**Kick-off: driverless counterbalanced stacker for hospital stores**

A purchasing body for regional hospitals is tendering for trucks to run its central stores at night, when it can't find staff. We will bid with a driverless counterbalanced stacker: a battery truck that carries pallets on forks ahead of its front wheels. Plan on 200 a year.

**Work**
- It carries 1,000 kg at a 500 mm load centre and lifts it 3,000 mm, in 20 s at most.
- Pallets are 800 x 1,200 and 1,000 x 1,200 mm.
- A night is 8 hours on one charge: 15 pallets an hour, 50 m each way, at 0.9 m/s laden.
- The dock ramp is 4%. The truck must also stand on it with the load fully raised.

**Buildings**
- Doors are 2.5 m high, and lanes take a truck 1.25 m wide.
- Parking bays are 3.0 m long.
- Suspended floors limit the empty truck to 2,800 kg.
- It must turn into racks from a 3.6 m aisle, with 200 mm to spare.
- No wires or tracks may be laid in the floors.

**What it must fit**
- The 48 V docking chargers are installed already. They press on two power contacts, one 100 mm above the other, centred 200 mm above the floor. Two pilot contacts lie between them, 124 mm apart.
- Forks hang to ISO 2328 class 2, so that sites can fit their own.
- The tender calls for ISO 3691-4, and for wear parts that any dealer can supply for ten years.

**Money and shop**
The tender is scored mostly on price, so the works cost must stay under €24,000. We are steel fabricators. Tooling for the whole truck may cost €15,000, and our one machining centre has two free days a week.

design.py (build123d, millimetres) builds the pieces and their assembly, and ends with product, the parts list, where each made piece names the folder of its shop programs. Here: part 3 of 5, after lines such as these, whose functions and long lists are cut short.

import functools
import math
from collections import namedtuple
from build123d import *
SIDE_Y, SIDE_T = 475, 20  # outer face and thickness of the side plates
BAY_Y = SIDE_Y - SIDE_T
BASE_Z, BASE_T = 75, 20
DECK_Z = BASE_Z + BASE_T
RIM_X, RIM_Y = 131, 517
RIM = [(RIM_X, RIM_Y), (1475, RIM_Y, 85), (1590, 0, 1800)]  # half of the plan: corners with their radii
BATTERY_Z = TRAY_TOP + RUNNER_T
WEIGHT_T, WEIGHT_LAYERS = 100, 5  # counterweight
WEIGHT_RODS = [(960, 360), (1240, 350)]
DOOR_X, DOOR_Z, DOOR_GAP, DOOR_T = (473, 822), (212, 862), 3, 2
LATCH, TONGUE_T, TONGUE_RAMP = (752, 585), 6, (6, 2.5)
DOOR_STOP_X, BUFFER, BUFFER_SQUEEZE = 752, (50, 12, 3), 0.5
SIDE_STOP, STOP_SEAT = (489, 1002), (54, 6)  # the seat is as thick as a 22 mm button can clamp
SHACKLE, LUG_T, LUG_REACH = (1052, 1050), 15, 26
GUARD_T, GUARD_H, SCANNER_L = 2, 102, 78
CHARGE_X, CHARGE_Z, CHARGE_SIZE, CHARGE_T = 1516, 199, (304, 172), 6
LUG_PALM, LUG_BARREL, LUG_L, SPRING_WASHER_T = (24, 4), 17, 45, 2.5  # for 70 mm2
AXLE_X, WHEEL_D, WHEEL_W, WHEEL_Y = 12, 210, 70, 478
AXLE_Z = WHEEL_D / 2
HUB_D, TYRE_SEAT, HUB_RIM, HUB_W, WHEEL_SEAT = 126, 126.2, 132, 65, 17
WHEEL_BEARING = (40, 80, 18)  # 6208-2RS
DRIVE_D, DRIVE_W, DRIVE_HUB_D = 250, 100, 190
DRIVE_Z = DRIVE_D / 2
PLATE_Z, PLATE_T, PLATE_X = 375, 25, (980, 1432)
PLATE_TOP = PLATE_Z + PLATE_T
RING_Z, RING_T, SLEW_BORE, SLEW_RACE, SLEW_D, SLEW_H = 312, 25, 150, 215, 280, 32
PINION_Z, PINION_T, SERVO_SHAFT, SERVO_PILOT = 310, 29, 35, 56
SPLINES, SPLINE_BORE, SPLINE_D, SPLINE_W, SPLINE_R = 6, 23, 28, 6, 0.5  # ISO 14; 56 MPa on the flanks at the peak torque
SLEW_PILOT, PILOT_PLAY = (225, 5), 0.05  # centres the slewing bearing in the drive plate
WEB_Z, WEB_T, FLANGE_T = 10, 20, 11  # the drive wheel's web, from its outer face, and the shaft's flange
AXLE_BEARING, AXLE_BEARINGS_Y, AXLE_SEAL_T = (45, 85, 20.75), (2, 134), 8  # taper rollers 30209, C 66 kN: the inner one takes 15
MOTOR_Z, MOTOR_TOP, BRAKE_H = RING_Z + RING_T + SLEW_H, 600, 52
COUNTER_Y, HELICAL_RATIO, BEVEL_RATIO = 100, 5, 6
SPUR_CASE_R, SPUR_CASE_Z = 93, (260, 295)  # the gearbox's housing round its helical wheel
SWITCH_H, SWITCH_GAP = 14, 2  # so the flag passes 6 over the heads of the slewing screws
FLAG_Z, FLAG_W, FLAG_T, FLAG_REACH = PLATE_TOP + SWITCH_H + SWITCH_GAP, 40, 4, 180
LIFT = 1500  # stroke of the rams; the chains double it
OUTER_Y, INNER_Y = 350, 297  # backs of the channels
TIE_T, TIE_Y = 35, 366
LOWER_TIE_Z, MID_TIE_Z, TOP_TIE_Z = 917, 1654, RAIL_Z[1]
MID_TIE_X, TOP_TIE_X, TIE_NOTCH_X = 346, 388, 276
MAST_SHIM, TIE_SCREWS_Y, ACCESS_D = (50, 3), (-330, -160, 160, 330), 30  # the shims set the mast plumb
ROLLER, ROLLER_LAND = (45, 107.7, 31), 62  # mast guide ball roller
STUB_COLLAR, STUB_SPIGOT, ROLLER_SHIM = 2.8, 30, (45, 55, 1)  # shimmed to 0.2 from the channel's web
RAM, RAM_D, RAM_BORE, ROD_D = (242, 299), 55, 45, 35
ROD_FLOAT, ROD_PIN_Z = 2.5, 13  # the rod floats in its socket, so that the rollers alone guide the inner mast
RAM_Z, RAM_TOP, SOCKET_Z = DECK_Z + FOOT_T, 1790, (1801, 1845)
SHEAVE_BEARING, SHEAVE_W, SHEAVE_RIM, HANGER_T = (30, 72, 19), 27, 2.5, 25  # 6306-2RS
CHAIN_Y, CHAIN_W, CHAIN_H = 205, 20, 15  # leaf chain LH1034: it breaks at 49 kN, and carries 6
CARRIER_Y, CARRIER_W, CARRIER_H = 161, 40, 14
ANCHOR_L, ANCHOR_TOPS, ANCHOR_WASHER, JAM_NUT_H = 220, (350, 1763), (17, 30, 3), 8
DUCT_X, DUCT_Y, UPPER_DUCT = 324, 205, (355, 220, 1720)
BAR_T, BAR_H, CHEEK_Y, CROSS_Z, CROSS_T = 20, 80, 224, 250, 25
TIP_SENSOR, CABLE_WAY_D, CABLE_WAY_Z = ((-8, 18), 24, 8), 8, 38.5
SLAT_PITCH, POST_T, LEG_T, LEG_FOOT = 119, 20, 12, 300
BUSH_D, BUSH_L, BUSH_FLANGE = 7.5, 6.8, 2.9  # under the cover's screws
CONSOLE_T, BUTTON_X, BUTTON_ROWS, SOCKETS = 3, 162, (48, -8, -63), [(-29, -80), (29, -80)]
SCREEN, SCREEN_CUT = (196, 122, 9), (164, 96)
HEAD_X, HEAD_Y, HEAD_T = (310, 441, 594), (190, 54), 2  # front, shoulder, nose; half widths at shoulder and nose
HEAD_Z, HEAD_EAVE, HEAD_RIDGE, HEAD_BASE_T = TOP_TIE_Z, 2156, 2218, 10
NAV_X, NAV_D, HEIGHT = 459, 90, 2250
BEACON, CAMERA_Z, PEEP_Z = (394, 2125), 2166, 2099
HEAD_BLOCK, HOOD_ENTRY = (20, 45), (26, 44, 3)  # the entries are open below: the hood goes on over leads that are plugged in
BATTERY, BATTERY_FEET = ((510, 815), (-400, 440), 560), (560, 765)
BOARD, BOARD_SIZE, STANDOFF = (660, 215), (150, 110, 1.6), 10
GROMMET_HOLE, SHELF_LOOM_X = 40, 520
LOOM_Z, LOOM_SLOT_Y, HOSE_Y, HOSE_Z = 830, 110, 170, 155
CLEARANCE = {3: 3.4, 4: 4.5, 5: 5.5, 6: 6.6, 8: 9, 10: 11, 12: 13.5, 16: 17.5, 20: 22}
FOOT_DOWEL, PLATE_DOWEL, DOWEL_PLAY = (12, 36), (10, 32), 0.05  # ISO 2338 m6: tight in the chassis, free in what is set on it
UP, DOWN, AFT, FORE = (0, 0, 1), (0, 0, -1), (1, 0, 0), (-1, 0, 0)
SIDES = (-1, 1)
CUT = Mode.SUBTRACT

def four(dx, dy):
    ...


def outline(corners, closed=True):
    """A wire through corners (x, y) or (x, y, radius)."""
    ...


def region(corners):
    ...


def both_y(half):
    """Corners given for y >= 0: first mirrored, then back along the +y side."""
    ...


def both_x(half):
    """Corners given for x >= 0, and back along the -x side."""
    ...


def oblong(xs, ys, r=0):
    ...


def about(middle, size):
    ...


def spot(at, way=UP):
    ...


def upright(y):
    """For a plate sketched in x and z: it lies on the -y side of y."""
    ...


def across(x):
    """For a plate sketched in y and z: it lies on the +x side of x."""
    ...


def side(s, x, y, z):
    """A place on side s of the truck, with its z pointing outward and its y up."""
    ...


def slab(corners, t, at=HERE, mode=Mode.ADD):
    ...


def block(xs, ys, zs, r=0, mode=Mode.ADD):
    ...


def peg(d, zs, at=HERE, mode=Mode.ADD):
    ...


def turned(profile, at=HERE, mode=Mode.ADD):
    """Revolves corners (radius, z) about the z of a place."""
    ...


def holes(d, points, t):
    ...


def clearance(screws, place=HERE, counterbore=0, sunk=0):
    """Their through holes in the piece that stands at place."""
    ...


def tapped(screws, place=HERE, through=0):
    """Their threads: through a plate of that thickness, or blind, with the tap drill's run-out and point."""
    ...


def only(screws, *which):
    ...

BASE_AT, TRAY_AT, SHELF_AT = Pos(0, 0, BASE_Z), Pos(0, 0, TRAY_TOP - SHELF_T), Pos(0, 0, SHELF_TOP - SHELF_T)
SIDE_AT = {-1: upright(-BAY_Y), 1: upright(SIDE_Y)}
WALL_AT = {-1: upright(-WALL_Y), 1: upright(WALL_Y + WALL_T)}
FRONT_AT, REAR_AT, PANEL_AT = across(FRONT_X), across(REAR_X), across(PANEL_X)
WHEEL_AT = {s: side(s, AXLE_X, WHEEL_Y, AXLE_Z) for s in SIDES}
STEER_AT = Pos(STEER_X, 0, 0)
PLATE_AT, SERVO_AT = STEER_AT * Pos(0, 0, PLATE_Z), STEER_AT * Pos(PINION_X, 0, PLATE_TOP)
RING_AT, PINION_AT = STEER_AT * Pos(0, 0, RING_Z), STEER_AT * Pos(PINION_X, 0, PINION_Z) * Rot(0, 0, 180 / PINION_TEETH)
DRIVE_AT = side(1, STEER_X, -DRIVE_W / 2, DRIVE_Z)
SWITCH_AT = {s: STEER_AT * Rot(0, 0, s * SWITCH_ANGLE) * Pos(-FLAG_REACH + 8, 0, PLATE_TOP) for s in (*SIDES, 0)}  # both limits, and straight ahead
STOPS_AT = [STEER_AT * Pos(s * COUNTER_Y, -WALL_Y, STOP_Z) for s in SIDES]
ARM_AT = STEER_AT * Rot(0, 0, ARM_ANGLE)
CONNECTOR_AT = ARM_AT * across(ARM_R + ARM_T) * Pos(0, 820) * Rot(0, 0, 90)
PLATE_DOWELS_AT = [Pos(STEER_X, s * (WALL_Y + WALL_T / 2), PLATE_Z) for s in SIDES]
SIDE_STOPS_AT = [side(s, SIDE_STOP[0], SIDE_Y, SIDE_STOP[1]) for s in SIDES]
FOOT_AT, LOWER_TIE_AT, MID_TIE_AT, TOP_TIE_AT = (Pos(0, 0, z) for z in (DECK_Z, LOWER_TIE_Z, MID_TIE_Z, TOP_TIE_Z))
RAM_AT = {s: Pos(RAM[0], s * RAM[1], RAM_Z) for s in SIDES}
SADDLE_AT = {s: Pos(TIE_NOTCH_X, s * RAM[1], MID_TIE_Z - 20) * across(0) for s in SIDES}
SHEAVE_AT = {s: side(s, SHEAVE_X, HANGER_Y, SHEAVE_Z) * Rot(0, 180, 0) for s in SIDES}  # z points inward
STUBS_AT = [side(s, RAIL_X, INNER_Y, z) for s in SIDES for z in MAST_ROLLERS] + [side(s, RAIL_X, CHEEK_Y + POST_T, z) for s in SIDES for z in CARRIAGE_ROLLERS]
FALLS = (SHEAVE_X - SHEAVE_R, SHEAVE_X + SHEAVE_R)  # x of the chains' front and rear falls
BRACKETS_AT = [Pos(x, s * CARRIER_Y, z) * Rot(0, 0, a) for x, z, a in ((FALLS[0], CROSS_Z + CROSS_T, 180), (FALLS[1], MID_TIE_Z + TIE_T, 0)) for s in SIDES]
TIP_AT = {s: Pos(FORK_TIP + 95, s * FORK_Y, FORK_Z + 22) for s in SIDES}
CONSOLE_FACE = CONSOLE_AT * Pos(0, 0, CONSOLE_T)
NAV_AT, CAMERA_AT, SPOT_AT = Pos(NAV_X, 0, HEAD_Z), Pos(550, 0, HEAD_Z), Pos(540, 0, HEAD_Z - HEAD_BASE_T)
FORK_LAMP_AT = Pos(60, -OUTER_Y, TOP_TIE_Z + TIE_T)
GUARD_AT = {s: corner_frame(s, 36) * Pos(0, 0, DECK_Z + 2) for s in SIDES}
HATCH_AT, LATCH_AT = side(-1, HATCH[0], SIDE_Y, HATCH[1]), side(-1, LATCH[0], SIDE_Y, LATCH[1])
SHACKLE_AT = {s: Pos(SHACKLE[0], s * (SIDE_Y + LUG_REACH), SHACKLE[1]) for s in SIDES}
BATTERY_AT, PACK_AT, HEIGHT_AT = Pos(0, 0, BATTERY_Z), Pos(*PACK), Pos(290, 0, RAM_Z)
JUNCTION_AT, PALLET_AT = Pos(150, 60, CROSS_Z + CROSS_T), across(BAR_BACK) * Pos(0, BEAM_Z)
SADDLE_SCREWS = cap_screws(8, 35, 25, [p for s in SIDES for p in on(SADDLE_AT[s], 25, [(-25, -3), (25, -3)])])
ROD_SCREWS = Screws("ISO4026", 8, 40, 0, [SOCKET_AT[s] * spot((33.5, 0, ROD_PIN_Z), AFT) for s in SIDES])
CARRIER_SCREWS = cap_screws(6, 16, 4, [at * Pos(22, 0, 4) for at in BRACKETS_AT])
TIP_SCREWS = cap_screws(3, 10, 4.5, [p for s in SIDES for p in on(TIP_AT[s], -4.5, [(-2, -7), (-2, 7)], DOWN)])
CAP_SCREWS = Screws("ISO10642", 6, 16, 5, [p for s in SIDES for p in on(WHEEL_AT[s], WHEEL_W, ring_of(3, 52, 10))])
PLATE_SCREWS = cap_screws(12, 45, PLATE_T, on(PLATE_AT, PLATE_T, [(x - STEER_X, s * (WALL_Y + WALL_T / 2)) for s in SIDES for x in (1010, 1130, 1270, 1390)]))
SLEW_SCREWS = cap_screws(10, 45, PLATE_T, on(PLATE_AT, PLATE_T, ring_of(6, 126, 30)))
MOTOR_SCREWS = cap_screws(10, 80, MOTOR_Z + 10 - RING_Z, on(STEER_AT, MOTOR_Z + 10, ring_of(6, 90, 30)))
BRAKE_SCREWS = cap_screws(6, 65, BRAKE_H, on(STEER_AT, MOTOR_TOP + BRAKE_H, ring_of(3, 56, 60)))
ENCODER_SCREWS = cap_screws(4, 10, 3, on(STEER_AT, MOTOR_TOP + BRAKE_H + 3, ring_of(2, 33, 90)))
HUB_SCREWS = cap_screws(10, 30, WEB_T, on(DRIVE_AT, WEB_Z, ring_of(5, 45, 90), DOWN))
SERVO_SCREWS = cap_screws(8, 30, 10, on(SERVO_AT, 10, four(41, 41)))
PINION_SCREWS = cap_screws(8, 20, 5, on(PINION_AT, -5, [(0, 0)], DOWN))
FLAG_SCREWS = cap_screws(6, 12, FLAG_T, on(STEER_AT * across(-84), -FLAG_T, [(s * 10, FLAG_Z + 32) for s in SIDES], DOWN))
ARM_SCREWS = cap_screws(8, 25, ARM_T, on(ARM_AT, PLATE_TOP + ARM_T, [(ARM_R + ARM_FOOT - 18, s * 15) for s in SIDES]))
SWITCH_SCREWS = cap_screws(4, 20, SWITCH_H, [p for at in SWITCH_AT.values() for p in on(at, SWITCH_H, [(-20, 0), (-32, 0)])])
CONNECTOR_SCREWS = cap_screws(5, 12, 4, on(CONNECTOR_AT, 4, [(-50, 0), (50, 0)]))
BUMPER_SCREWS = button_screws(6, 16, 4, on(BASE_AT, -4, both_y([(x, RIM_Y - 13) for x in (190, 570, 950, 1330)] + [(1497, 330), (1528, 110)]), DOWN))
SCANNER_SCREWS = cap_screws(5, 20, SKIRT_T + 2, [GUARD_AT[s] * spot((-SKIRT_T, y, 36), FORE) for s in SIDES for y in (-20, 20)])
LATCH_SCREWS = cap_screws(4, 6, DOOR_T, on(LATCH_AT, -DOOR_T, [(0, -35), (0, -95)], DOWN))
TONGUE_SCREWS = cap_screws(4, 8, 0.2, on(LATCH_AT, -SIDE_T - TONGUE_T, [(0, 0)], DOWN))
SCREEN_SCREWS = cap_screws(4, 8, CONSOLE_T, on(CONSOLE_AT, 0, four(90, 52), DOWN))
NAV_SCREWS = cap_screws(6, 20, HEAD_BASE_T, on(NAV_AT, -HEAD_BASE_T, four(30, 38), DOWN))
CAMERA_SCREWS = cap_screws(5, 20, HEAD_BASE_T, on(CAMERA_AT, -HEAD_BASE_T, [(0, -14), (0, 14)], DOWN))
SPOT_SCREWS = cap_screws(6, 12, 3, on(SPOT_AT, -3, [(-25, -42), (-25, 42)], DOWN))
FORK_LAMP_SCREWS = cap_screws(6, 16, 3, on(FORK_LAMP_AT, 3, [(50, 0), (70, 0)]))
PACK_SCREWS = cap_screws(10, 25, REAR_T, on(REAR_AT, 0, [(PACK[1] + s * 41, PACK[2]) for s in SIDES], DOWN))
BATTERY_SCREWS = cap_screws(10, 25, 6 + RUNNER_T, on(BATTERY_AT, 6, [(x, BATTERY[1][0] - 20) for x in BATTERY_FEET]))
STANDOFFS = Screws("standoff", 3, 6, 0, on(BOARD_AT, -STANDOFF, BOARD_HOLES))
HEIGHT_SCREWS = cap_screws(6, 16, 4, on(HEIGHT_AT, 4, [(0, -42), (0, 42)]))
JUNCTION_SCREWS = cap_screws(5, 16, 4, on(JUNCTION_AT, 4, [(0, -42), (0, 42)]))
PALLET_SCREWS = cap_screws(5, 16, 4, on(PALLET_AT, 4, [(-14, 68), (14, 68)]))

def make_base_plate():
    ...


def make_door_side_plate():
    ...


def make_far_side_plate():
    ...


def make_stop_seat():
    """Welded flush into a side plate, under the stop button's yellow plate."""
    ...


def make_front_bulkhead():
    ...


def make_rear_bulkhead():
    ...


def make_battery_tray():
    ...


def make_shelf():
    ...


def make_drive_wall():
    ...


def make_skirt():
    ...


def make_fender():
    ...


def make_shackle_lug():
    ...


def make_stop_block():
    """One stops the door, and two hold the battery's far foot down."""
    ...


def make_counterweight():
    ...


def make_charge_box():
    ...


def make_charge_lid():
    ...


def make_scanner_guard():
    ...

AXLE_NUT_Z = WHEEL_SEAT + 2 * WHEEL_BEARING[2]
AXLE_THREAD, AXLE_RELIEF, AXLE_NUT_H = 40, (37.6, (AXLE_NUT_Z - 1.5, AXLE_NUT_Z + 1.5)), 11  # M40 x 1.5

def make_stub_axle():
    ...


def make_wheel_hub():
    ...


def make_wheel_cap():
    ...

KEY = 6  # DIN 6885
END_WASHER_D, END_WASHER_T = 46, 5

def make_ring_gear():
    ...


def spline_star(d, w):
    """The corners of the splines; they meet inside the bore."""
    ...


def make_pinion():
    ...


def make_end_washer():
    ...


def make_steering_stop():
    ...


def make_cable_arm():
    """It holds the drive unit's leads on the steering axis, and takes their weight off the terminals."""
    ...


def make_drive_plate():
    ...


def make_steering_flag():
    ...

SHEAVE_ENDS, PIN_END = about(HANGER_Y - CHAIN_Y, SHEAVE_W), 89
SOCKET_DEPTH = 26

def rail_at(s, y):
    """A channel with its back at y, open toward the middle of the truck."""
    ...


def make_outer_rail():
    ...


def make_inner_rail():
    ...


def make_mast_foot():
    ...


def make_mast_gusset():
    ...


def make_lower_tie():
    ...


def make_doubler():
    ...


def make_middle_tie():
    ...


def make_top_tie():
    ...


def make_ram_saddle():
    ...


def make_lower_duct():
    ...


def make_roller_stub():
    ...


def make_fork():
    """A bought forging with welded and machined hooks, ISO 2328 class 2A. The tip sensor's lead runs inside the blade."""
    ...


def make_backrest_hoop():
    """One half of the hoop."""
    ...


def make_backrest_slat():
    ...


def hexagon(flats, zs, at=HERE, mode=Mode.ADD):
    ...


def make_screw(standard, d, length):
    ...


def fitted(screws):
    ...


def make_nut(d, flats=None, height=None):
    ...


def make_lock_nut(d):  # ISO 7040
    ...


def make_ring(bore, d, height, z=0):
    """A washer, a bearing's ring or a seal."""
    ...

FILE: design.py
def make_pin(d, z0, z1):
    with BuildPart() as pin:
        turned([(0, z0), (d / 2 - 0.6, z0), (d / 2, z0 + 0.6), (d / 2, z1 - 0.6), (d / 2 - 0.6, z1), (0, z1)])
    return pin.part


def make_dowel(d, length):  # ISO 2338
    with BuildPart() as pin:
        peg(d, (0, length))
        chamfer(pin.edges().filter_by(GeomType.CIRCLE), d / 10)
    return pin.part


def make_races(bore, d, width):
    """The inner ring of a sealed ball bearing, and the outer with its balls and seals."""
    land = bore + 0.32 * (d - bore)
    return make_ring(bore, land, width), make_ring(land + 0.1, d, width)


def make_locknut():
    """KMK 8. Its face is 50 across; the 6208 asks for 47."""
    with BuildPart() as nut:
        turned([(AXLE_THREAD / 2, 0), (25, 0), (29, 2.3), (29, AXLE_NUT_H), (AXLE_THREAD / 2, AXLE_NUT_H)])
        for a in range(0, 360, 90):
            slab(oblong((26.5, 30), (-3, 3)), AXLE_NUT_H, Rot(0, 0, a), CUT)
    return nut.part


def make_tyre(d, bore, width, recess=0):
    with BuildPart() as tyre:
        turned([(bore / 2, 0), (d / 2, 0, 5), (d / 2, width, 5), (bore / 2, width)])
        for zs in ((0, recess), (width - recess, width)) if recess else ():
            peg(HUB_RIM + 1, zs, mode=CUT)
    return tyre.part


def roller_track(gap):
    """The parting of the roller's rings, with the ball track as a ridge."""
    r, width = ROLLER_LAND / 2 + gap, ROLLER[2] - 2
    return [(r, 0), (r, width / 2 - 6), (r + 6, width / 2), (r, width / 2 + 6), (r, width)]


def make_roller_inner_ring():
    with BuildPart() as ring:
        turned([(ROLLER[0] / 2, 0), *roller_track(0), (ROLLER[0] / 2, ROLLER[2] - 2)])
    return ring.part


def make_roller():
    """The outer ring with its balls and seals. Its rim takes the side thrust against the channel's web, which also keeps the roller on its stub."""
    _, d, width = ROLLER
    with BuildPart() as roller:
        turned([(d / 2, 0, 3), (d / 2, width - 3, 3), (48, width), (42, width), (40, width - 2), *roller_track(0.05)[::-1]])
    return roller.part


def make_mast_shim():
    w, t = MAST_SHIM
    with BuildPart() as shim:
        block(about(0, w), about(0, w), (0, t), 4)
        block(about(0, 17), (-w, 8.5), (0, t), 8.4, CUT)
    return shim.part


def make_cover_bush():
    r, top = CLEARANCE[5] / 2, BUSH_FLANGE - BUSH_L
    with BuildPart() as bush:
        turned([(r, -BUSH_L), (5.5, -BUSH_L), (5.5, top), (BUSH_D / 2 + 0.06, top), (BUSH_D / 2 + 0.06, 0), (r, 0)])
    return bush.part


def make_grommet(t, hole=GROMMET_HOLE):
    r, bore = hole / 2, 0.4 * hole
    with BuildPart() as grommet:
        turned([(bore, -3, 2), (r + 3, -3, 2), (r + 3, 0), (r, 0), (r, t), (r + 3, t), (r + 3, t + 3, 2), (bore, t + 3, 2)])
    return grommet.part


def make_edge_trim(opening, t, wall):
    w, h, r = opening
    with BuildPart() as trim:
        for out, zs in ((wall, (-wall, 0)), (0, (0, t)), (wall, (t, t + wall))):
            block(about(0, w + 2 * out), about(0, h + 2 * out), zs, r + out)
        block(about(0, w - 2 * wall), about(0, h - 2 * wall), (-wall, t + wall), r - wall, CUT)
    return trim.part


def make_hood_trim():
    w, h, r = HOOD_ENTRY
    with BuildPart() as trim:
        add(make_edge_trim((w, 2 * h, r), HEAD_T, 1.5))
        split(bisect_by=Plane.XZ, keep=Keep.BOTTOM)
    return trim.part


def make_standoff():
    with BuildPart() as post:
        hexagon(5.5, (0, STANDOFF))
        peg(3, (-STANDOFFS.length, 0))
        peg(3, (3, STANDOFF), mode=CUT)
    return post.part


def make_cable_lug():
    d, t = LUG_PALM
    with BuildPart() as lug:
        peg(d, (0, t))
        block((0, d), about(0, LUG_BARREL - 3), (0, t))
        peg(LUG_BARREL, (d * 0.75, LUG_L), spot((0, 0, LUG_BARREL / 2 - 0.5), AFT))
        holes(10.5, [(0, 0)], t)
    return lug.part


def make_door_buffer():
    w, h, t = BUFFER
    with BuildPart() as pad:
        block(about(0, w), about(0, h), (0, t), 1)
    return pad.part


def make_shackle():
    ear = LUG_T / 2 + 5
    bow = both_x([(ear, 9), (ear, 17, 7), (31, 35, 22), (17, 62, 20)])
    with BuildPart() as shackle:
        path = Plane.XZ * outline(bow, closed=False)
        sweep(Face(Wire.make_circle(4.9, Plane(path @ 0, z_dir=path % 0))), path)
        for s in SIDES:
            peg(25, (LUG_T / 2, LUG_T / 2 + 10), spot((0, 0, 0), (s, 0, 0)))
        peg(12.5, (-20, 20), spot((0, 0, 0), AFT), CUT)
    return shackle.part


# ---------------------------------------------------------------- bought drive units

AXLE_LINE = spot((0, 0, DRIVE_Z), (0, 1, 0))
SPUR_Z = (268, 290)
FLANGE_Y, SNOUT_Y, SHAFT_END = WEB_Z + WEB_T - DRIVE_W / 2, AXLE_BEARINGS_Y[0] - AXLE_SEAL_T, AXLE_BEARINGS_Y[1] + AXLE_BEARING[2]
SPIGOT_TOP = RING_Z + RING_T + 12


def make_drive_hub():
    """Dished, so that the gearbox's inner bearing lies under the middle of the tread."""
    r, back = DRIVE_HUB_D / 2, WEB_Z + WEB_T
    with BuildPart() as hub:
        turned([(80, 0), (r, 0), (r, DRIVE_W), (80, DRIVE_W), (78, back, 8), (26, back), (25, back - 1), (25, WEB_Z), (78, WEB_Z, 5)])
        clearance(HUB_SCREWS, DRIVE_AT)
    return hub.part


def make_gear_case():
    with BuildPart() as case:
        peg(150, (62, 162), AXLE_LINE)
        peg(110, (SNOUT_Y, 62), AXLE_LINE)
        block((-42, 42), (62, 140), (DRIVE_Z, 262), 12)
        peg(2 * SPUR_CASE_R, SPUR_CASE_Z, Pos(0, COUNTER_Y))
        peg(70, (260, 298))
        peg(208, (294, RING_Z))
        peg(SLEW_BORE - PILOT_PLAY, (RING_Z, SPIGOT_TOP))  # centres the ring gear and the slewing ring, whose bore centres the motor
        for a in (-35, 35):
            slab([(62, 190), (140, 190), (175, 260), (40, 260), (56, 254)], 8, across(a - 4))
        peg(130, (86, 134), AXLE_LINE, CUT)
        peg(72, (SNOUT_Y, 86), AXLE_LINE, CUT)
        for ys in ((SNOUT_Y, AXLE_BEARINGS_Y[0] + AXLE_BEARING[2]), (AXLE_BEARINGS_Y[1], SHAFT_END)):
            peg(AXLE_BEARING[1], ys, AXLE_LINE, CUT)
        peg(30, (170, SPUR_Z[0]), Pos(0, COUNTER_Y), CUT)
        peg(52, (205, SPUR_Z[0]), Pos(0, COUNTER_Y), CUT)
        peg(172, (SPUR_Z[0] - 2, SPUR_Z[1] + 2), Pos(0, COUNTER_Y), CUT)
        peg(40, (SPUR_Z[0] - 2, SPIGOT_TOP), mode=CUT)
        tapped(MOTOR_SCREWS, STEER_AT, RING_Z - 294)
    return case.part


def make_wheel_shaft():
    y, r = FLANGE_Y, AXLE_BEARING[0] / 2
    with BuildPart() as shaft:
        turned([(0, y - 10), (24, y - 10), (24.97, y - 9), (24.97, y), (60, y), (60, y + FLANGE_T), (r, y + FLANGE_T), (r, 112), (38, 112), (38, 107.5), (60, 111.5),
                (60, 128), (r, 128), (r, SHAFT_END - 1), (0, SHAFT_END - 1)], AXLE_LINE)
        tapped(HUB_SCREWS, STEER_AT, FLANGE_T)
    return shaft.part


def make_countershaft():
    """The bevel pinion and the helical wheel."""
    gear = 2 * COUNTER_Y * HELICAL_RATIO / (HELICAL_RATIO + 1) / 2
    with BuildPart() as shaft:
        turned([(0, DRIVE_Z + 38), (6.5, DRIVE_Z + 38), (10.5, DRIVE_Z + 60), (10.5, DRIVE_Z + 66), (12.5, DRIVE_Z + 66), (12.5, SPUR_Z[0]), (gear - 0.3, SPUR_Z[0]),
                (gear - 0.3, SPUR_Z[1]), (0, SPUR_Z[1])], Pos(0, COUNTER_Y))
    return shaft.part


def make_input_pinion():
    with BuildPart() as pinion:
        peg(2 * COUNTER_Y / (HELICAL_RATIO + 1), (SPUR_Z[0], RING_Z))
        peg(19, (SPUR_Z[0] + 10, RING_Z), mode=CUT)
        block((0, 12.3), about(0, KEY), (SPUR_Z[0] + 10, RING_Z), mode=CUT)
    return pinion.part


MOTOR_STUDS = [(-120, y, MOTOR_TOP - 20) for y in (-22, 0, 22)]


def make_motor_stator():
    with BuildPart() as motor:
        peg(SLEW_BORE - PILOT_PLAY, (MOTOR_Z - 12, MOTOR_TOP))
        peg(200, (MOTOR_Z, MOTOR_Z + 10))
        for z in range(476, MOTOR_TOP - 10, 14):
            peg(162, (z, z + 5))  # cooling ribs
        block((-84, -70), (-22, 22), (FLAG_Z + 4, FLAG_Z + 46))
        block((-104, -70), (-34, 34), (MOTOR_TOP - 50, MOTOR_TOP - 4), 4)
        for p in MOTOR_STUDS:
            peg(8, (-17, 0), spot(p, FORE))
        peg(81, (MOTOR_Z + 14, MOTOR_TOP - 22), mode=CUT)
        peg(25.1, (MOTOR_Z - 12, MOTOR_TOP), mode=CUT)
        clearance(MOTOR_SCREWS._replace(grip=10), STEER_AT)
        tapped(BRAKE_SCREWS, STEER_AT)
        tapped(FLAG_SCREWS, STEER_AT)
    return motor.part


def make_motor_rotor():
    """Both shaft ends are k6, with DIN 6885 keys."""
    with BuildPart() as rotor:
        peg(19.02, (SPUR_Z[0] + 12, RING_Z))
        block((0, 12), about(0, KEY), (SPUR_Z[0] + 14, RING_Z - 2))
        peg(25, (RING_Z, MOTOR_TOP + 2))
        peg(20.02, (MOTOR_TOP, MOTOR_TOP + 30))
        block((0, 12.5), about(0, KEY), (MOTOR_TOP + 4, MOTOR_TOP + 24))
        peg(80, (MOTOR_Z + 15, MOTOR_TOP - 23))
        peg(8, (MOTOR_TOP, MOTOR_TOP + BRAKE_H + 20))
    return rotor.part


def make_brake_magnet():
    with BuildPart() as brake:
        peg(130, (MOTOR_TOP, MOTOR_TOP + BRAKE_H))
        peg(98, (MOTOR_TOP + 4, MOTOR_TOP + 14), mode=CUT)
        peg(34, (MOTOR_TOP, MOTOR_TOP + BRAKE_H), mode=CUT)
        clearance(BRAKE_SCREWS, STEER_AT)
        tapped(ENCODER_SCREWS, STEER_AT)
    return brake.part


def make_brake_disc():
    with BuildPart() as disc:
        peg(96, (MOTOR_TOP + 4.2, MOTOR_TOP + 13.8))
        peg(32, (MOTOR_TOP + 2, MOTOR_TOP + 24))
        peg(20, (MOTOR_TOP, MOTOR_TOP + 24), mode=CUT)
        block((0, 12.8), about(0, KEY), (MOTOR_TOP, MOTOR_TOP + 24), mode=CUT)
    return disc.part


ENCODER_TOP = MOTOR_TOP + BRAKE_H + 32


def make_encoder():
    z = MOTOR_TOP + BRAKE_H
    with BuildPart() as encoder:
        peg(50, (z, ENCODER_TOP))
        block((-10, 10), (-40, 40), (z, z + 3), 5)
        peg(8.4, (z, z + 22), mode=CUT)
        clearance(ENCODER_SCREWS, STEER_AT)
    return encoder.part


def slewing_race(inset):
    """The parting of the rings, with the ball track as a ridge."""
    r, z = SLEW_RACE / 2 + inset, RING_Z + RING_T + 19
    return [(r, z - 6), (r + 6, z), (r, z + 6)]


def make_slew_inner():
    z = RING_Z + RING_T
    with BuildPart() as ring:
        turned([(SLEW_BORE / 2, z), (SLEW_RACE / 2, z), *slewing_race(0), (SLEW_RACE / 2, MOTOR_Z), (SLEW_BORE / 2, MOTOR_Z)])
        clearance(MOTOR_SCREWS, STEER_AT)
    return ring.part


def make_slew_outer():
    r, z = SLEW_RACE / 2 + 0.1, PLATE_Z - SLEW_H
    pilot, top = (SLEW_PILOT[0] - PILOT_PLAY) / 2, PLATE_Z + SLEW_PILOT[1]
    with BuildPart() as ring:
        turned([(SLEW_D / 2, z), (r, z), *slewing_race(0.1), (r, top), (pilot - 1, top), (pilot, top - 1), (pilot, PLATE_Z), (SLEW_D / 2, PLATE_Z)])
        tapped(SLEW_SCREWS, STEER_AT)
    return ring.part


SERVO_H = 250


def make_servo_case():
    with BuildPart() as case:
        block((-51, 51), (-51, 51), (0, 10), 8)
        peg(SERVO_PILOT - PILOT_PLAY, (-52, 0))
        peg(90, (10, 100))
        block((-34, 34), (-34, 34), (100, SERVO_H - 25), 8)
        peg(62, (SERVO_H - 25, SERVO_H))  # absolute encoder
        block((-14, 14), (-50, -34), (170, 215), 3)  # power and encoder sockets
        peg(SERVO_SHAFT + 0.1, (-52, 20), mode=CUT)
        peg(50.2, (0, 20), mode=CUT)
        clearance(SERVO_SCREWS, SERVO_AT)
    return case.part


def make_servo_shaft():
    top, core, r = PLATE_TOP - PINION_Z, SPLINE_BORE / 2 - 0.01, SERVO_SHAFT / 2
    with BuildPart() as shaft:
        turned([(0, 0.5), (core, 0.5), (core, PINION_T), (r, PINION_T), (r, top + 0.1), (25, top + 0.1), (25, top + 19.9), (0, top + 19.9)])
        slab(spline_star(SPLINE_D - 0.4, SPLINE_W - 0.04), PINION_T - 0.5, Pos(0, 0, 0.5))
        tapped(PINION_SCREWS, PINION_AT)
    return shaft.part


def make_limit_switch():
    with BuildPart() as switch:
        block((-40, 10), (-9, 9), (0, SWITCH_H), 2)
        clearance(only(SWITCH_SCREWS, 0, 1), SWITCH_AT[-1])
    return switch.part


# ---------------------------------------------------------------- bought lift units

PISTON_Z, PISTON_H = 50, 40  # in the ram, from its foot
RAM_L, LUG_Z = RAM_TOP - RAM_Z, MID_TIE_Z - 23 - RAM_Z


def make_ram_barrel():
    with BuildPart() as barrel:
        peg(RAM_D, (0, RAM_L))
        peg(24, (-15, 0))
        peg(RAM_D + 5, (RAM_L - 38, RAM_L))  # gland with rod seal and wiper
        block((8, TIE_NOTCH_X - RAM[0]), (-33, 33), about(LUG_Z, 30))
        peg(RAM_BORE, (PISTON_Z, PISTON_Z + PISTON_H + LIFT), mode=CUT)
        peg(ROD_D + 0.1, (PISTON_Z, RAM_L), mode=CUT)
        peg(8, (HOSE_Z - RAM_Z - 4, PISTON_Z), mode=CUT)
        peg(16.66, (-12, 1), spot((RAM_D / 2, 0, HOSE_Z - RAM_Z), AFT), CUT)  # G3/8
        peg(8, (-RAM_D / 2, 0), spot((RAM_D / 2, 0, HOSE_Z - RAM_Z), AFT), CUT)
        tapped(only(SADDLE_SCREWS, 0, 1), RAM_AT[-1])
    return barrel.part


def make_ram_rod():
    with BuildPart() as rod:
        peg(RAM_BORE - 0.1, (PISTON_Z, PISTON_Z + PISTON_H))
        peg(ROD_D, (PISTON_Z, SOCKET_Z[0] + SOCKET_DEPTH - RAM_Z))
        peg(ROD_SCREWS.d + 2 * ROD_FLOAT, (-ROD_D, ROD_D), spot((0, 0, SOCKET_Z[0] + ROD_PIN_Z - RAM_Z), AFT), CUT)  # the rod screw keeps it in its socket
    return rod.part


def make_burst_valve():
    with BuildPart() as valve:
        peg(16.66, (-10, 0))
        hexagon(22, (0, 22))
        peg(16, (22, 36))
        peg(8, (-10, 36), mode=CUT)
    return valve.part


def make_anchor():
    with BuildPart() as anchor:
        peg(16, (-ANCHOR_L, -34))
        block((-11, 11), (-14, 14), (-36, 0), 3)
        block((-11, 11), about(0, CHAIN_W + 0.4), (-24, 0), mode=CUT)
        peg(5.9, (-14, 14), spot((0, 0, -10), (0, 1, 0)))
    return anchor.part


BRACKET_H = 40


def make_carrier_bracket():
    with BuildPart() as bracket:
        block((-CARRIER_H / 2, 30), about(0, CARRIER_W), (0, 4), 2)
        for s in SIDES:
            block(about(0, CARRIER_H), (s * CARRIER_W / 2, s * (CARRIER_W / 2 - CARRIER_H)), (0, BRACKET_H), 2)
        clearance(only(CARRIER_SCREWS, 0), BRACKETS_AT[0])
    return bracket.part


def make_lock_pin():
    with BuildPart() as pin:
        turned([(0, -62), (6.7, -62), (7.7, -61), (7.7, -30), (10, -30), (10, 0), (13, 0), (13, 5), (4, 5), (4, 22), (11, 32), (11, 35), (0, 35)])
    return pin.part


PACK_AXIS = Pos(80, 0, 0)
PACK_PORTS = [(x, -75, 0) for x in (50, 100)]
PRESSURE_PORT = spot((50, 75, 0), (0, 1, 0))  # G1/4, on the rams' side of the check valve
PACK_STUDS = [(80 + dx, -20, 252) for dx in (-30, 0, 30)]


def make_valve_block():
    with BuildPart() as manifold:
        block((0, 155), (-75, 75), (-22, 22))
        peg(70, (-110, -22), PACK_AXIS)  # gear pump, 8 ml
        peg(16, (-225, -110), PACK_AXIS)
        peg(60, (-245, -225), PACK_AXIS)  # strainer
        for y in (-45, 0):
            hexagon(24, (0, 16), spot((155, y, 0), AFT))  # check and relief valves
        for p in PACK_PORTS:
            hexagon(22, (0, 18), spot(p, (0, -1, 0)))  # G3/8
        peg(13.16, (-12, 1), PRESSURE_PORT, CUT)
        tapped(PACK_SCREWS, PACK_AT)
    return manifold.part


def make_tank():
    with BuildPart() as tank:
        block((8, 192), (-120, 120), (-262, -34), 18)
        peg(120, (-34, -22), PACK_AXIS)
        peg(32, (-34, -12), Pos(110, 97))  # filler and breather
        block((12, 188), (-116, 116), (-258, -38), 14, CUT)
        peg(110, (-40, -22), PACK_AXIS, CUT)
    return tank.part


def make_pump_motor():
    with BuildPart() as motor:
        turned([(0, 22), (70, 22), (70, 240, 14), (0, 240)], PACK_AXIS)
        for z in range(40, 190, 15):
            peg(148, (z, z + 5), PACK_AXIS)
        for p in PACK_STUDS:
            peg(8, (-12, 0), Pos(*p))
    return motor.part


def make_lowering_valve():
    with BuildPart() as valve:
        peg(20, (0, 62), spot((155, 45, 0), AFT))
        block((165, 210), (27, 63), (-18, 18), 4)
        block((175, 200), (33, 57), (18, 42), 3)
    return valve.part


def make_pressure_sensor():
    with BuildPart() as sensor:
        peg(13.16, (-10, 0))
        hexagon(22, (0, 14))
        peg(20, (14, 36))
        peg(15, (36, 50))  # M12 plug
    return sensor.part


# ---------------------------------------------------------------- bought electrics and sensors


def cased(size, ears):
    """A case on the face z = 0, with a screwed ear at each end."""
    w, h, depth = size
    block(about(0, w), about(0, h), (0, depth), 4)
    block((-ears - 8, ears + 8), about(0, min(h - 8, 60)), (0, 4), 3)
    holes(CLEARANCE[5], [(-ears, 0), (ears, 0)], 4)


def studs(points, d=8):
    for x, y, z in points:
        peg(2.2 * d, (z - 16, z - 10), Pos(x, y))
        peg(d, (z - 10, z), Pos(x, y))


def sockets(points, size=(22, 12)):
    for x, y, z in points:
        block(about(x, size[0]), about(y, size[1]), (z - 10, z), 2)


INVERTER = dict(plus=(-45, 68, 76), minus=(45, 42, 76), u=(-45, -60, 76), v=(0, -60, 76), w=(45, -60, 76), plug=(0, 10, 70))
STEER_DRIVE = dict(plus=(-45, 30, 55), minus=(-15, 30, 55), motor=(45, -25, 55), encoder=(10, -25, 55), plug=(45, 30, 55))
CONVERTER = dict(plus=(-45, 25, 55), minus=(-15, 25, 55), out=(45, 10, 55), enable=(45, -34, 55))
CONTACTOR = dict(line=(0, -22, 86), load=(0, 22, 86), coil=(26, 0, 80), mirror=(-26, 0, 80))
PRECHARGE = dict(line=(30, 0, 46), load=(-30, 0, 46), coil=(0, 0, 46))
FUSE = dict(line=(0, -40, 46), load=(0, 40, 46))
BRANCH_FUSE = dict(line=(22, 0, 38), load=(-22, 0, 38))
COMPUTER = dict(power=(80, 50, 70), screen=(80, -20, 70), head=(-80, -20, 70), radio=(80, -55, 70), fork=(-80, 50, 70))
RADIO = dict(power=(-18, 25, 40), data=(15, -20, 40), aerial=(18, 25, 40))

SAFETY = dict(stops=(40, 30, 90), scanners=(40, -30, 90), board=(0, 30, 90), sides=(-40, 30, 90),
              console=(40, 0, 90), contactors=(0, 0, 90), encoders=(0, -30, 90), height=(-40, -30, 90))
BATTERY_POLES = dict(plus=(778, -330, BATTERY[2] + 18), minus=(742, -330, BATTERY[2] + 18), plug=(670, -330, BATTERY[2] + 10),
                     charger=(630, -330, BATTERY[2] + 10))


def make_inverter():
    with BuildPart() as unit:
        block((-82, 82), (-98, 98), (0, 8), 8)
        block((-64, 64), (-80, 80), (8, 60), 10)
        studs(list(INVERTER.values())[:5])
        sockets([INVERTER["plug"]], (44, 20))
        holes(CLEARANCE[6], four(72, 88), 8)
    return unit.part


def make_steering_drive():
    with BuildPart() as unit:
        cased((136, 96, 45), 78)
        sockets(STEER_DRIVE.values())
    return unit.part


def make_converter():
    with BuildPart() as unit:
        cased((136, 90, 45), 78)
        sockets(CONVERTER.values())
    return unit.part


def make_contactor():
    with BuildPart() as unit:
        cased((62, 72, 70), 38)
        studs([CONTACTOR["line"], CONTACTOR["load"]])
        sockets([CONTACTOR["coil"], CONTACTOR["mirror"]], (8, 14))
    return unit.part


def make_precharge():
    with BuildPart() as unit:
        cased((90, 40, 36), 53)
        sockets(PRECHARGE.values())
    return unit.part


def make_console_socket():
    with BuildPart() as unit:
        cased((80, 44, 30), 50)
    return unit.part


def make_console_plug():
    with BuildPart() as plug:
        block((-38, 38), (-20, 20), (30, 80), 5)
        block((-25, 25), (-25, -20), (34, 44), 2)  # locking lever
    return plug.part


def make_fuse():
    with BuildPart() as unit:
        cased((40, 116, 30), 28)
        studs(FUSE.values())
        block((-10, 10), (-28, 28), (30, 42), 2)
    return unit.part


def make_branch_fuse():
    with BuildPart() as unit:
        cased((70, 34, 22), 43)
        studs(BRANCH_FUSE.values(), 5)
        block((-14, 14), (-6, 6), (22, 32), 2)
    return unit.part


def make_aerial():
    with BuildPart() as patch:
        block((-45, 45), (-12, 12), (0, 2), 3)
    return patch.part


def make_computer():
    with BuildPart() as unit:
        cased((200, 150, 60), 110)
        sockets(COMPUTER.values())
        for y in range(-63, 64, 14):
            block((-60, 60), about(y, 3), (60, 72))
    return unit.part


def make_safety_controller():
    with BuildPart() as unit:
        cased((120, 96, 80), 70)
        sockets(SAFETY.values())
    return unit.part


def make_radio():
    with BuildPart() as unit:
        cased((72, 84, 30), 45)
        sockets(RADIO.values())
    return unit.part


def make_horn():
    with BuildPart() as unit:
        cased((80, 60, 12), 50)
        turned([(0, 12), (28, 12), (38, 34), (38, 46), (0, 46)])
    return unit.part


def make_fan():
    with BuildPart() as fan:
        block((-60, 60), (-60, 60), (0, 38), 6)
        peg(114, (0, 38), mode=CUT)
        peg(46, (0, 36))
        for a in range(0, 180, 45):
            slab(oblong((-58, 58), (-2, 2)), 3, Rot(0, 0, a))  # struts and finger guard
        for a in range(0, 360, 72):
            slab(oblong((20, 54), (-13, 13), 3), 1.5, Rot(0, 0, a) * Pos(0, 0, 20) * Rot(35, 0, 0))
        holes(CLEARANCE[4], four(52.5, 52.5), 38)
    return fan.part


def make_battery():
    xs, ys, height = BATTERY
    with BuildPart() as battery:
        block(xs, ys, (0, height), 8)
        block((xs[0] + 30, xs[1] - 30), (ys[0] - 38, BAY_Y - 1), (0, 6))
        block(about(sum(xs) / 2, 150), (ys[0] - 45, ys[0] + 10), (380, 396), 10)  # pull handle
        block(about(sum(xs) / 2, 120), (ys[0] - 32, ys[0]), (380, 396), 5, CUT)
        block((718, 802), (-350, -310), (height, height + 18), 5)  # the power plug, just inside the door
        sockets([BATTERY_POLES["plug"], BATTERY_POLES["charger"]])
        clearance(BATTERY_SCREWS, BATTERY_AT)
    return battery.part


WIRE_X = 185


def make_height_encoder():
    with BuildPart() as unit:
        block((-40, 40), (-50, 50), (0, 4), 4)
        block((-40, 40), (-30, 30), (0, 80), 8)
        block((WIRE_X - 298, -40), (-8, 8), (20, 40), 3)  # wire guide
        clearance(HEIGHT_SCREWS, HEIGHT_AT)
    return unit.part


def make_junction_box():
    with BuildPart() as unit:
        block((-15, 15), (-50, 50), (0, 4), 3)
        block((-24, 24), (-32, 32), (0, 34), 4)
        clearance(JUNCTION_SCREWS, JUNCTION_AT)
    return unit.part


def make_pallet_sensor():
    with BuildPart() as unit:
        block((-22, 22), (-12, 78), (0, 4), 3)
        block((-12, 12), (-12, 12), (0, 36), 3)
        peg(14, (0, 1), mode=CUT)  # its eye
        clearance(PALLET_SCREWS, PALLET_AT)
    return unit.part


def make_tip_sensor():
    with BuildPart() as unit:
        block(TIP_SENSOR[0], about(0, TIP_SENSOR[1]), (-TIP_SENSOR[2], 0), 2)
        clearance(only(TIP_SCREWS, 0, 1), TIP_AT[-1], TIP_SENSOR[2] - TIP_SCREWS.grip)
    return unit.part


def make_bumper():
    z = BASE_Z
    section = [(0, z + 17), (23, z + 17, 9), (23, z - 18, 9), (0, z - 18), (0, z - 4), (-22, z - 4), (-22, z), (0, z)]
    with BuildPart() as bumper:
        path = outline(both_y(RIM), closed=False)
        sweep(Plane((RIM_X, -RIM_Y, 0), x_dir=(0, -1, 0), z_dir=FORE) * region(section), path)
        clearance(BUMPER_SCREWS)
    return bumper.part


SCANNER_AXIS = Pos(SCANNER_L - 32, 0, 0)


def make_scanner_body():
    with BuildPart() as scanner:
        block((GUARD_T, SCANNER_L), (-36, 36), (2, 48), 6)
        peg(20, (-2, 0), spot((SCANNER_L, 0, 24), AFT), CUT)  # status lamp
        tapped(only(SCANNER_SCREWS, 0, 1), GUARD_AT[-1])
    return scanner.part


def make_scanner_window():
    with BuildPart() as window:
        turned([(0, 48), (21, 48), (24, 86), (26, 86), (26, 92), (0, 92)], SCANNER_AXIS)
    return window.part


NAV_WINDOW = (186, 201)


def make_nav_body():
    with BuildPart() as scanner:
        block((-46, 46), (-50, 50), (0, 120), 8)
        peg(15, (46, 66), spot((0, 0, 60), FORE))  # M12 plug
        peg(NAV_D, (120, NAV_WINDOW[0]))
        peg(20, (120, HEIGHT - HEAD_Z - 2))
        turned([(0, NAV_WINDOW[1]), (NAV_D / 2, NAV_WINDOW[1]), (NAV_D / 2, NAV_WINDOW[1] + 3), (30, HEIGHT - HEAD_Z), (0, HEIGHT - HEAD_Z)])
        tapped(NAV_SCREWS, NAV_AT)
    return scanner.part


def make_camera():
    nose = HEAD_X[2] - HEAD_T - 1 - 550
    with BuildPart() as camera:
        block((-18, 12), (-24, 24), (0, 60), 3)
        block((-18, nose), (-25, 25), (49, CAMERA_Z - HEAD_Z + 38), 3)
        peg(15, (25, 41), spot((-5, 0, 71), (0, 1, 0)))  # M12 plug
        tapped(CAMERA_SCREWS, CAMERA_AT)
    return camera.part


SPOT_DIP = 38  # the beam passes 140 over the roof's edge, and meets the floor 1.5 m behind the bumper
SPOT_AIM, FORK_LAMP_AIM = spot((0, 0, -46), (1, 0, -math.tan(math.radians(SPOT_DIP)))), spot((-7, 6, 36), (-1, 0, -0.9))


def lamp_can(aim):
    turned([(0, -25), (31, -25, 8), (31, 22), (0, 22)], aim)


def make_lens(aim):
    with BuildPart() as lens:
        turned([(0, 22), (31, 22), (30, 26), (0, 27)], aim)
    return lens.part


def make_spot_lamp():
    with BuildPart() as lamp:
        lamp_can(SPOT_AIM)
        block((-36, -14), (-50, 50), (-3, 0), 3)
        block((-32, -18), (-12, 12), (-30, 0))
        clearance(SPOT_SCREWS, SPOT_AT)
    return lamp.part


def make_fork_lamp():
    with BuildPart() as lamp:
        lamp_can(FORK_LAMP_AIM)
        block((14, 80), (-14, 14), (0, 3), 3)
        block((10, 26), (-8, 14), (0, 34))
        clearance(FORK_LAMP_SCREWS, FORK_LAMP_AT)
    return lamp.part


def make_beacon():
    with BuildPart() as lamp:
        turned([(0, -14), (6, -14), (6, 0), (29, 0), (29, 27, 21), (0, 27)])
    return lamp.part


def make_operator(bezel, height, depth, plate=0):
    """The fixed part of a 22 mm panel switch; a stop button has its yellow plate."""
    with BuildPart() as body:
        peg(bezel, (0, height))
        peg(22, (-depth, 0))
        peg(20, (-depth - 18, -depth))
        if height > 10:
            peg(10, (height - 3, height), mode=CUT)
        if plate:
            peg(plate, (0, 3))
    return body.part


def make_button_cap(d, z, height, wing=0):
    with BuildPart() as cap:
        turned([(0, z), (d / 2, z), (d / 2, z + height, min(3, height / 2)), (0, z + height)])
        if z:
            peg(10, (z - 3, z))
        if wing:
            block((-2, 2), about(0, d - 6), (z + height, z + height + wing), 1)
    return cap.part


def make_socket():
    with BuildPart() as socket:
        peg(19, (0, 5))
        peg(12, (-22, 10))
    return socket.part


def make_screen_case():
    w, h, t = SCREEN
    with BuildPart() as case:
        block(about(0, w), about(0, h), (0, t), 5)
        block(about(0, SCREEN_CUT[0] - 2), about(0, SCREEN_CUT[1] - 2), (-34, 0), 3)
        block((-78, 78), (-45, 45), (t - 2, t), mode=CUT)
        tapped(SCREEN_SCREWS, CONSOLE_FACE)
    return case.part


def make_screen_glass():
    with BuildPart() as glass:
        block((-78, 78), (-45, 45), (SCREEN[2] - 2, SCREEN[2] - 0.5))
    return glass.part


def make_latch_case():
    with BuildPart() as case:
        block((-14, 14), (-108, 15), (0, 5), 4)
        peg(16, (-18, 0))
        peg(8.1, (-18, 5), mode=CUT)
        peg(9, (4, 5), Pos(0, -84), CUT)  # key hole
        for p in LATCH_SCREWS.spots:
            peg(4, (-7, 0), LATCH_AT.inverse() * p, CUT)
    return case.part


def make_latch_handle():
    with BuildPart() as handle:
        block((-9, 9), (-72, 10), (5.1, 10), 4)
        peg(8, (-SIDE_T, 6))
        peg(14, (-SIDE_T, -18.1))
        block((-3, 3), (-3, 3), (0.2 - SIDE_T - TONGUE_T, -SIDE_T))
        tapped(TONGUE_SCREWS, LATCH_AT)
    return handle.part


def make_latch_tongue():
    with BuildPart() as tongue:
        block((-9, DOOR_X[1] - LATCH[0] + 12), (-9, 9), (-SIDE_T - TONGUE_T, -SIDE_T), 4)
        for s in SIDES:  # the ramps draw the door in against its buffer
            slab([(s * 9, -SIDE_T), (s * (9 - TONGUE_RAMP[0]), -SIDE_T), (s * 9, -SIDE_T - TONGUE_RAMP[1])], 40, across(DOOR_X[1] - LATCH[0] - 20), CUT)
        block((-3, 3), (-3, 3), (-SIDE_T - TONGUE_T, -SIDE_T), mode=CUT)
    return tongue.part


# ---------------------------------------------------------------- assembly

if __name__ == "__main__":
    weight, fender, hoop, slat, fork = make_counterweight(), make_fender(), make_backrest_hoop(), make_backrest_slat(), make_fork()
    wall, lug, axle, hub, cap, guard = make_drive_wall(), make_shackle_lug(), make_stub_axle(), make_wheel_hub(), make_wheel_cap(), make_scanner_guard()
    outer_rail, inner_rail, stub, roller, anchor = make_outer_rail(), make_inner_rail(), make_roller_stub(), make_roller(), make_anchor()
    wheel_inner, wheel_outer = make_races(*WHEEL_BEARING)
    sheave_inner, sheave_outer = make_races(*SHEAVE_BEARING)
    end_washer, ring_nut, thin_nut, inverter, contactor = make_end_washer(), make_nut(22, 27, 5), make_nut(12, 18, 6), make_inverter(), make_contactor()
    operator, stop_knob = make_operator(29, 16, 14), make_button_cap(40, 16, 20)

    def pair(places, piece):
        return [p * piece for p in (places.values() if isinstance(places, dict) else places)]

    weights_top = DECK_Z + WEIGHT_LAYERS * WEIGHT_T
    rods = [Pos(x, y, weights_top) for x, y in both_y(WEIGHT_RODS)]
    bearings = [WHEEL_AT[s] * Pos(0, 0, WHEEL_SEAT + k * WHEEL_BEARING[2]) for s in SIDES for k in range(2)]
    anchor_nuts = [Pos(x, s * CHAIN_Y, z) * Rot(flip, 0, 0) for x, (z0, z1) in zip(FALLS, ((CROSS_Z, CROSS_Z + CROSS_T), (MID_TIE_Z, MID_TIE_Z + TIE_T)))
                   for z, flip in ((z1, 0), (z0 - ANCHOR_WASHER[2], 180)) for s in SIDES]
    lower_nuts = anchor_nuts[2:4] + anchor_nuts[6:]
    rollers = [p * Pos(0, 0, STUB_COLLAR + ROLLER_SHIM[2]) for p in STUBS_AT]
    cheeks = [upright(y) for y in (-CHEEK_Y, CHEEK_Y + POST_T)]
    beacons = [side(s, BEACON[0], HEAD_Y[0], BEACON[1]) for s in SIDES]
    ports = [CONSOLE_FACE * Pos(*p) for p in SOCKETS]
    valves = [RAM_AT[s] * spot((RAM_D / 2, 0, HOSE_Z - RAM_Z), AFT) for s in SIDES]
    behind = lambda place, t: place * Pos(0, 0, -t) * Rot(180, 0, 0)
    shackle_ear = LUG_T / 2 + 10

    assembly = Compound(children=[
        BASE_AT * make_base_plate(),  # Base plate-1
        SIDE_AT[-1] * make_door_side_plate(),  # Door side plate-1
        SIDE_AT[1] * make_far_side_plate(),  # Far side plate-1
        *pair([p * Pos(0, 0, -STOP_SEAT[1]) for p in SIDE_STOPS_AT], make_stop_seat()),  # Stop seat
        FRONT_AT * make_front_bulkhead(),  # Front bulkhead-1
        REAR_AT * make_rear_bulkhead(),  # Rear bulkhead-1
        TRAY_AT * make_battery_tray(),  # Battery tray-1
        SHELF_AT * make_shelf(),  # Shelf-1
        *pair(WALL_AT, wall),  # Drive wall
        *pair(STOPS_AT, make_steering_stop()),  # Steering stop
        make_skirt(),  # Skirt-1
        *pair([upright(y) * Pos(AXLE_X, AXLE_Z) for y in (-SIDE_Y, WHEEL_Y + WHEEL_W)], fender),  # Fender
        *pair(WHEEL_AT, axle),  # Stub axle
        *pair([SHACKLE_AT[s] * Rot(0, 0, 90 - 90 * s) * across(-LUG_T / 2) for s in SIDES], lug),  # Shackle lug
        *pair([upright(-BAY_Y + 8) * Pos(DOOR_STOP_X, DOOR_Z[1]), *(upright(BAY_Y) * Pos(x, BATTERY_Z + 20.3) for x in BATTERY_FEET)], make_stop_block()),  # Stop block
        upright(-BAY_Y) * Pos(DOOR_STOP_X, DOOR_Z[1] - 7) * make_door_buffer(),  # Door buffer-1
        make_charge_box(),  # Charge box-1
        Pos(0, 0, CHARGE_Z + CHARGE_SIZE[1] / 2) * make_charge_lid(),  # Charge lid-1
        *pair([Pos(0, 0, DECK_Z + (k + (s < 0)) * WEIGHT_T) * Rot(90 - 90 * s, 0, 0) for k in range(WEIGHT_LAYERS) for s in SIDES], weight),  # Counterweight
        *pair(rods, make_pin(20, -WEIGHT_LAYERS * WEIGHT_T - BASE_T, 30)),  # Tie rod
        *pair(rods, make_ring(21, 37, 3)),  # Tie rod washer
        *pair([p * Pos(0, 0, 3) for p in rods], make_lock_nut(20)),  # Tie rod nut
        *pair(SHACKLE_AT, make_shackle()),  # Shackle
        *pair([SHACKLE_AT[s] * spot((-shackle_ear, 0, 0), FORE) for s in SIDES], make_screw("ISO4017", 12, 50)),  # Shackle bolt
        *pair([SHACKLE_AT[s] * spot((shackle_ear, 0, 0), AFT) for s in SIDES], make_lock_nut(12)),  # Shackle nut
        make_bumper(),  # Bumper-1
        *fitted(BUMPER_SCREWS),  # Bumper screw

        *pair(WHEEL_AT, hub),  # Wheel hub
        *pair(WHEEL_AT, make_tyre(WHEEL_D, HUB_D, WHEEL_W, WHEEL_W - HUB_W)),  # Load tyre
        *pair(bearings, wheel_inner),  # Wheel bearing inner
        *pair(bearings, wheel_outer),  # Wheel bearing outer
        *pair(WHEEL_AT, cap),  # Wheel cap
        *fitted(CAP_SCREWS),  # Wheel cap screw
        *pair([WHEEL_AT[s] * Pos(0, 0, AXLE_NUT_Z) for s in SIDES], make_locknut()),  # Axle nut

        PLATE_AT * make_drive_plate(),  # Drive plate-1
        *pair([p * Pos(0, 0, -PLATE_DOWEL[1] / 2) for p in PLATE_DOWELS_AT], make_dowel(*PLATE_DOWEL)),  # Drive plate dowel
        *fitted(PLATE_SCREWS),  # Drive plate screw
        STEER_AT * make_slew_outer(),  # Slewing outer ring-1
        STEER_AT * make_slew_inner(),  # Slewing inner ring-1
        *fitted(SLEW_SCREWS),  # Slewing screw
        RING_AT * make_ring_gear(),  # Ring gear-1
        STEER_AT * make_gear_case(),  # Gear case-1
        STEER_AT * make_wheel_shaft(),  # Wheel shaft-1
        *pair([STEER_AT * AXLE_LINE * Pos(0, 0, y) for y in AXLE_BEARINGS_Y], make_ring(AXLE_BEARING[0] + 0.1, *AXLE_BEARING[1:])),  # Wheel shaft bearing
        STEER_AT * AXLE_LINE * make_ring(AXLE_BEARING[0] + 0.1, AXLE_BEARING[1], AXLE_SEAL_T - 1, SNOUT_Y),  # Wheel shaft seal-1
        STEER_AT * make_countershaft(),  # Countershaft-1
        *pair([STEER_AT * Pos(0, COUNTER_Y, z) for z in (205, 250)], make_ring(25.1, 52, 15)),  # Countershaft bearing
        STEER_AT * make_input_pinion(),  # Input pinion-1
        STEER_AT * make_motor_stator(),  # Traction stator-1
        STEER_AT * make_motor_rotor(),  # Traction rotor-1
        *fitted(MOTOR_SCREWS),  # Motor screw
        STEER_AT * make_brake_magnet(),  # Brake magnet-1
        STEER_AT * make_brake_disc(),  # Brake disc-1
        *fitted(BRAKE_SCREWS),  # Brake screw
        STEER_AT * make_encoder(),  # Traction encoder-1
        *fitted(ENCODER_SCREWS),  # Encoder screw
        DRIVE_AT * make_drive_hub(),  # Drive hub-1
        DRIVE_AT * make_tyre(DRIVE_D, DRIVE_HUB_D, DRIVE_W),  # Drive tyre-1
        *fitted(HUB_SCREWS),  # Drive hub screw
        SERVO_AT * make_servo_case(),  # Steering servo-1
        PINION_AT * make_servo_shaft(),  # Steering shaft-1
        *fitted(SERVO_SCREWS),  # Servo screw
        PINION_AT * make_pinion(),  # Pinion-1
        *pair([PINION_AT * Pos(0, 0, -END_WASHER_T), *(SHEAVE_AT[s] * Pos(0, 0, PIN_END) for s in SIDES)], end_washer),  # End washer
        *fitted(PINION_SCREWS),  # Pinion screw
        STEER_AT * make_steering_flag(),  # Steering flag-1
        *fitted(FLAG_SCREWS),  # Flag screw
        ARM_AT * make_cable_arm(),  # Cable arm-1
        *fitted(ARM_SCREWS),  # Cable arm screw
        CONNECTOR_AT * make_console_socket(),  # Console socket-1
        CONNECTOR_AT * make_console_plug(),  # Console plug-1
        *fitted(CONNECTOR_SCREWS),  # Console socket screw
        *pair(SWITCH_AT, make_limit_switch()),  # Steering switch
        *fitted(SWITCH_SCREWS),  # Switch screw

        *pair([rail_at(s, OUTER_Y) for s in SIDES], outer_rail),  # Outer rail
        FOOT_AT * make_mast_foot(),  # Mast foot-1
        *pair([upright(y) for y in (15 - OUTER_Y, OUTER_Y)], make_mast_gusset()),  # Mast gusset
        LOWER_TIE_AT * make_lower_tie(),  # Lower tie-1
        *pair([upright(y) for y in (-OUTER_Y, OUTER_Y + 8)], make_doubler()),  # Doubler
        MID_TIE_AT * make_middle_tie(),  # Middle tie-1
        TOP_TIE_AT * make_top_tie(),  # Top tie-1
        *pair(SADDLE_AT, make_ram_saddle()),  # Ram saddle
        *pair([Pos(DUCT_X, s * DUCT_Y, LOWER_TIE_Z + TIE_T) for s in SIDES], make_lower_duct()),  # Lower duct
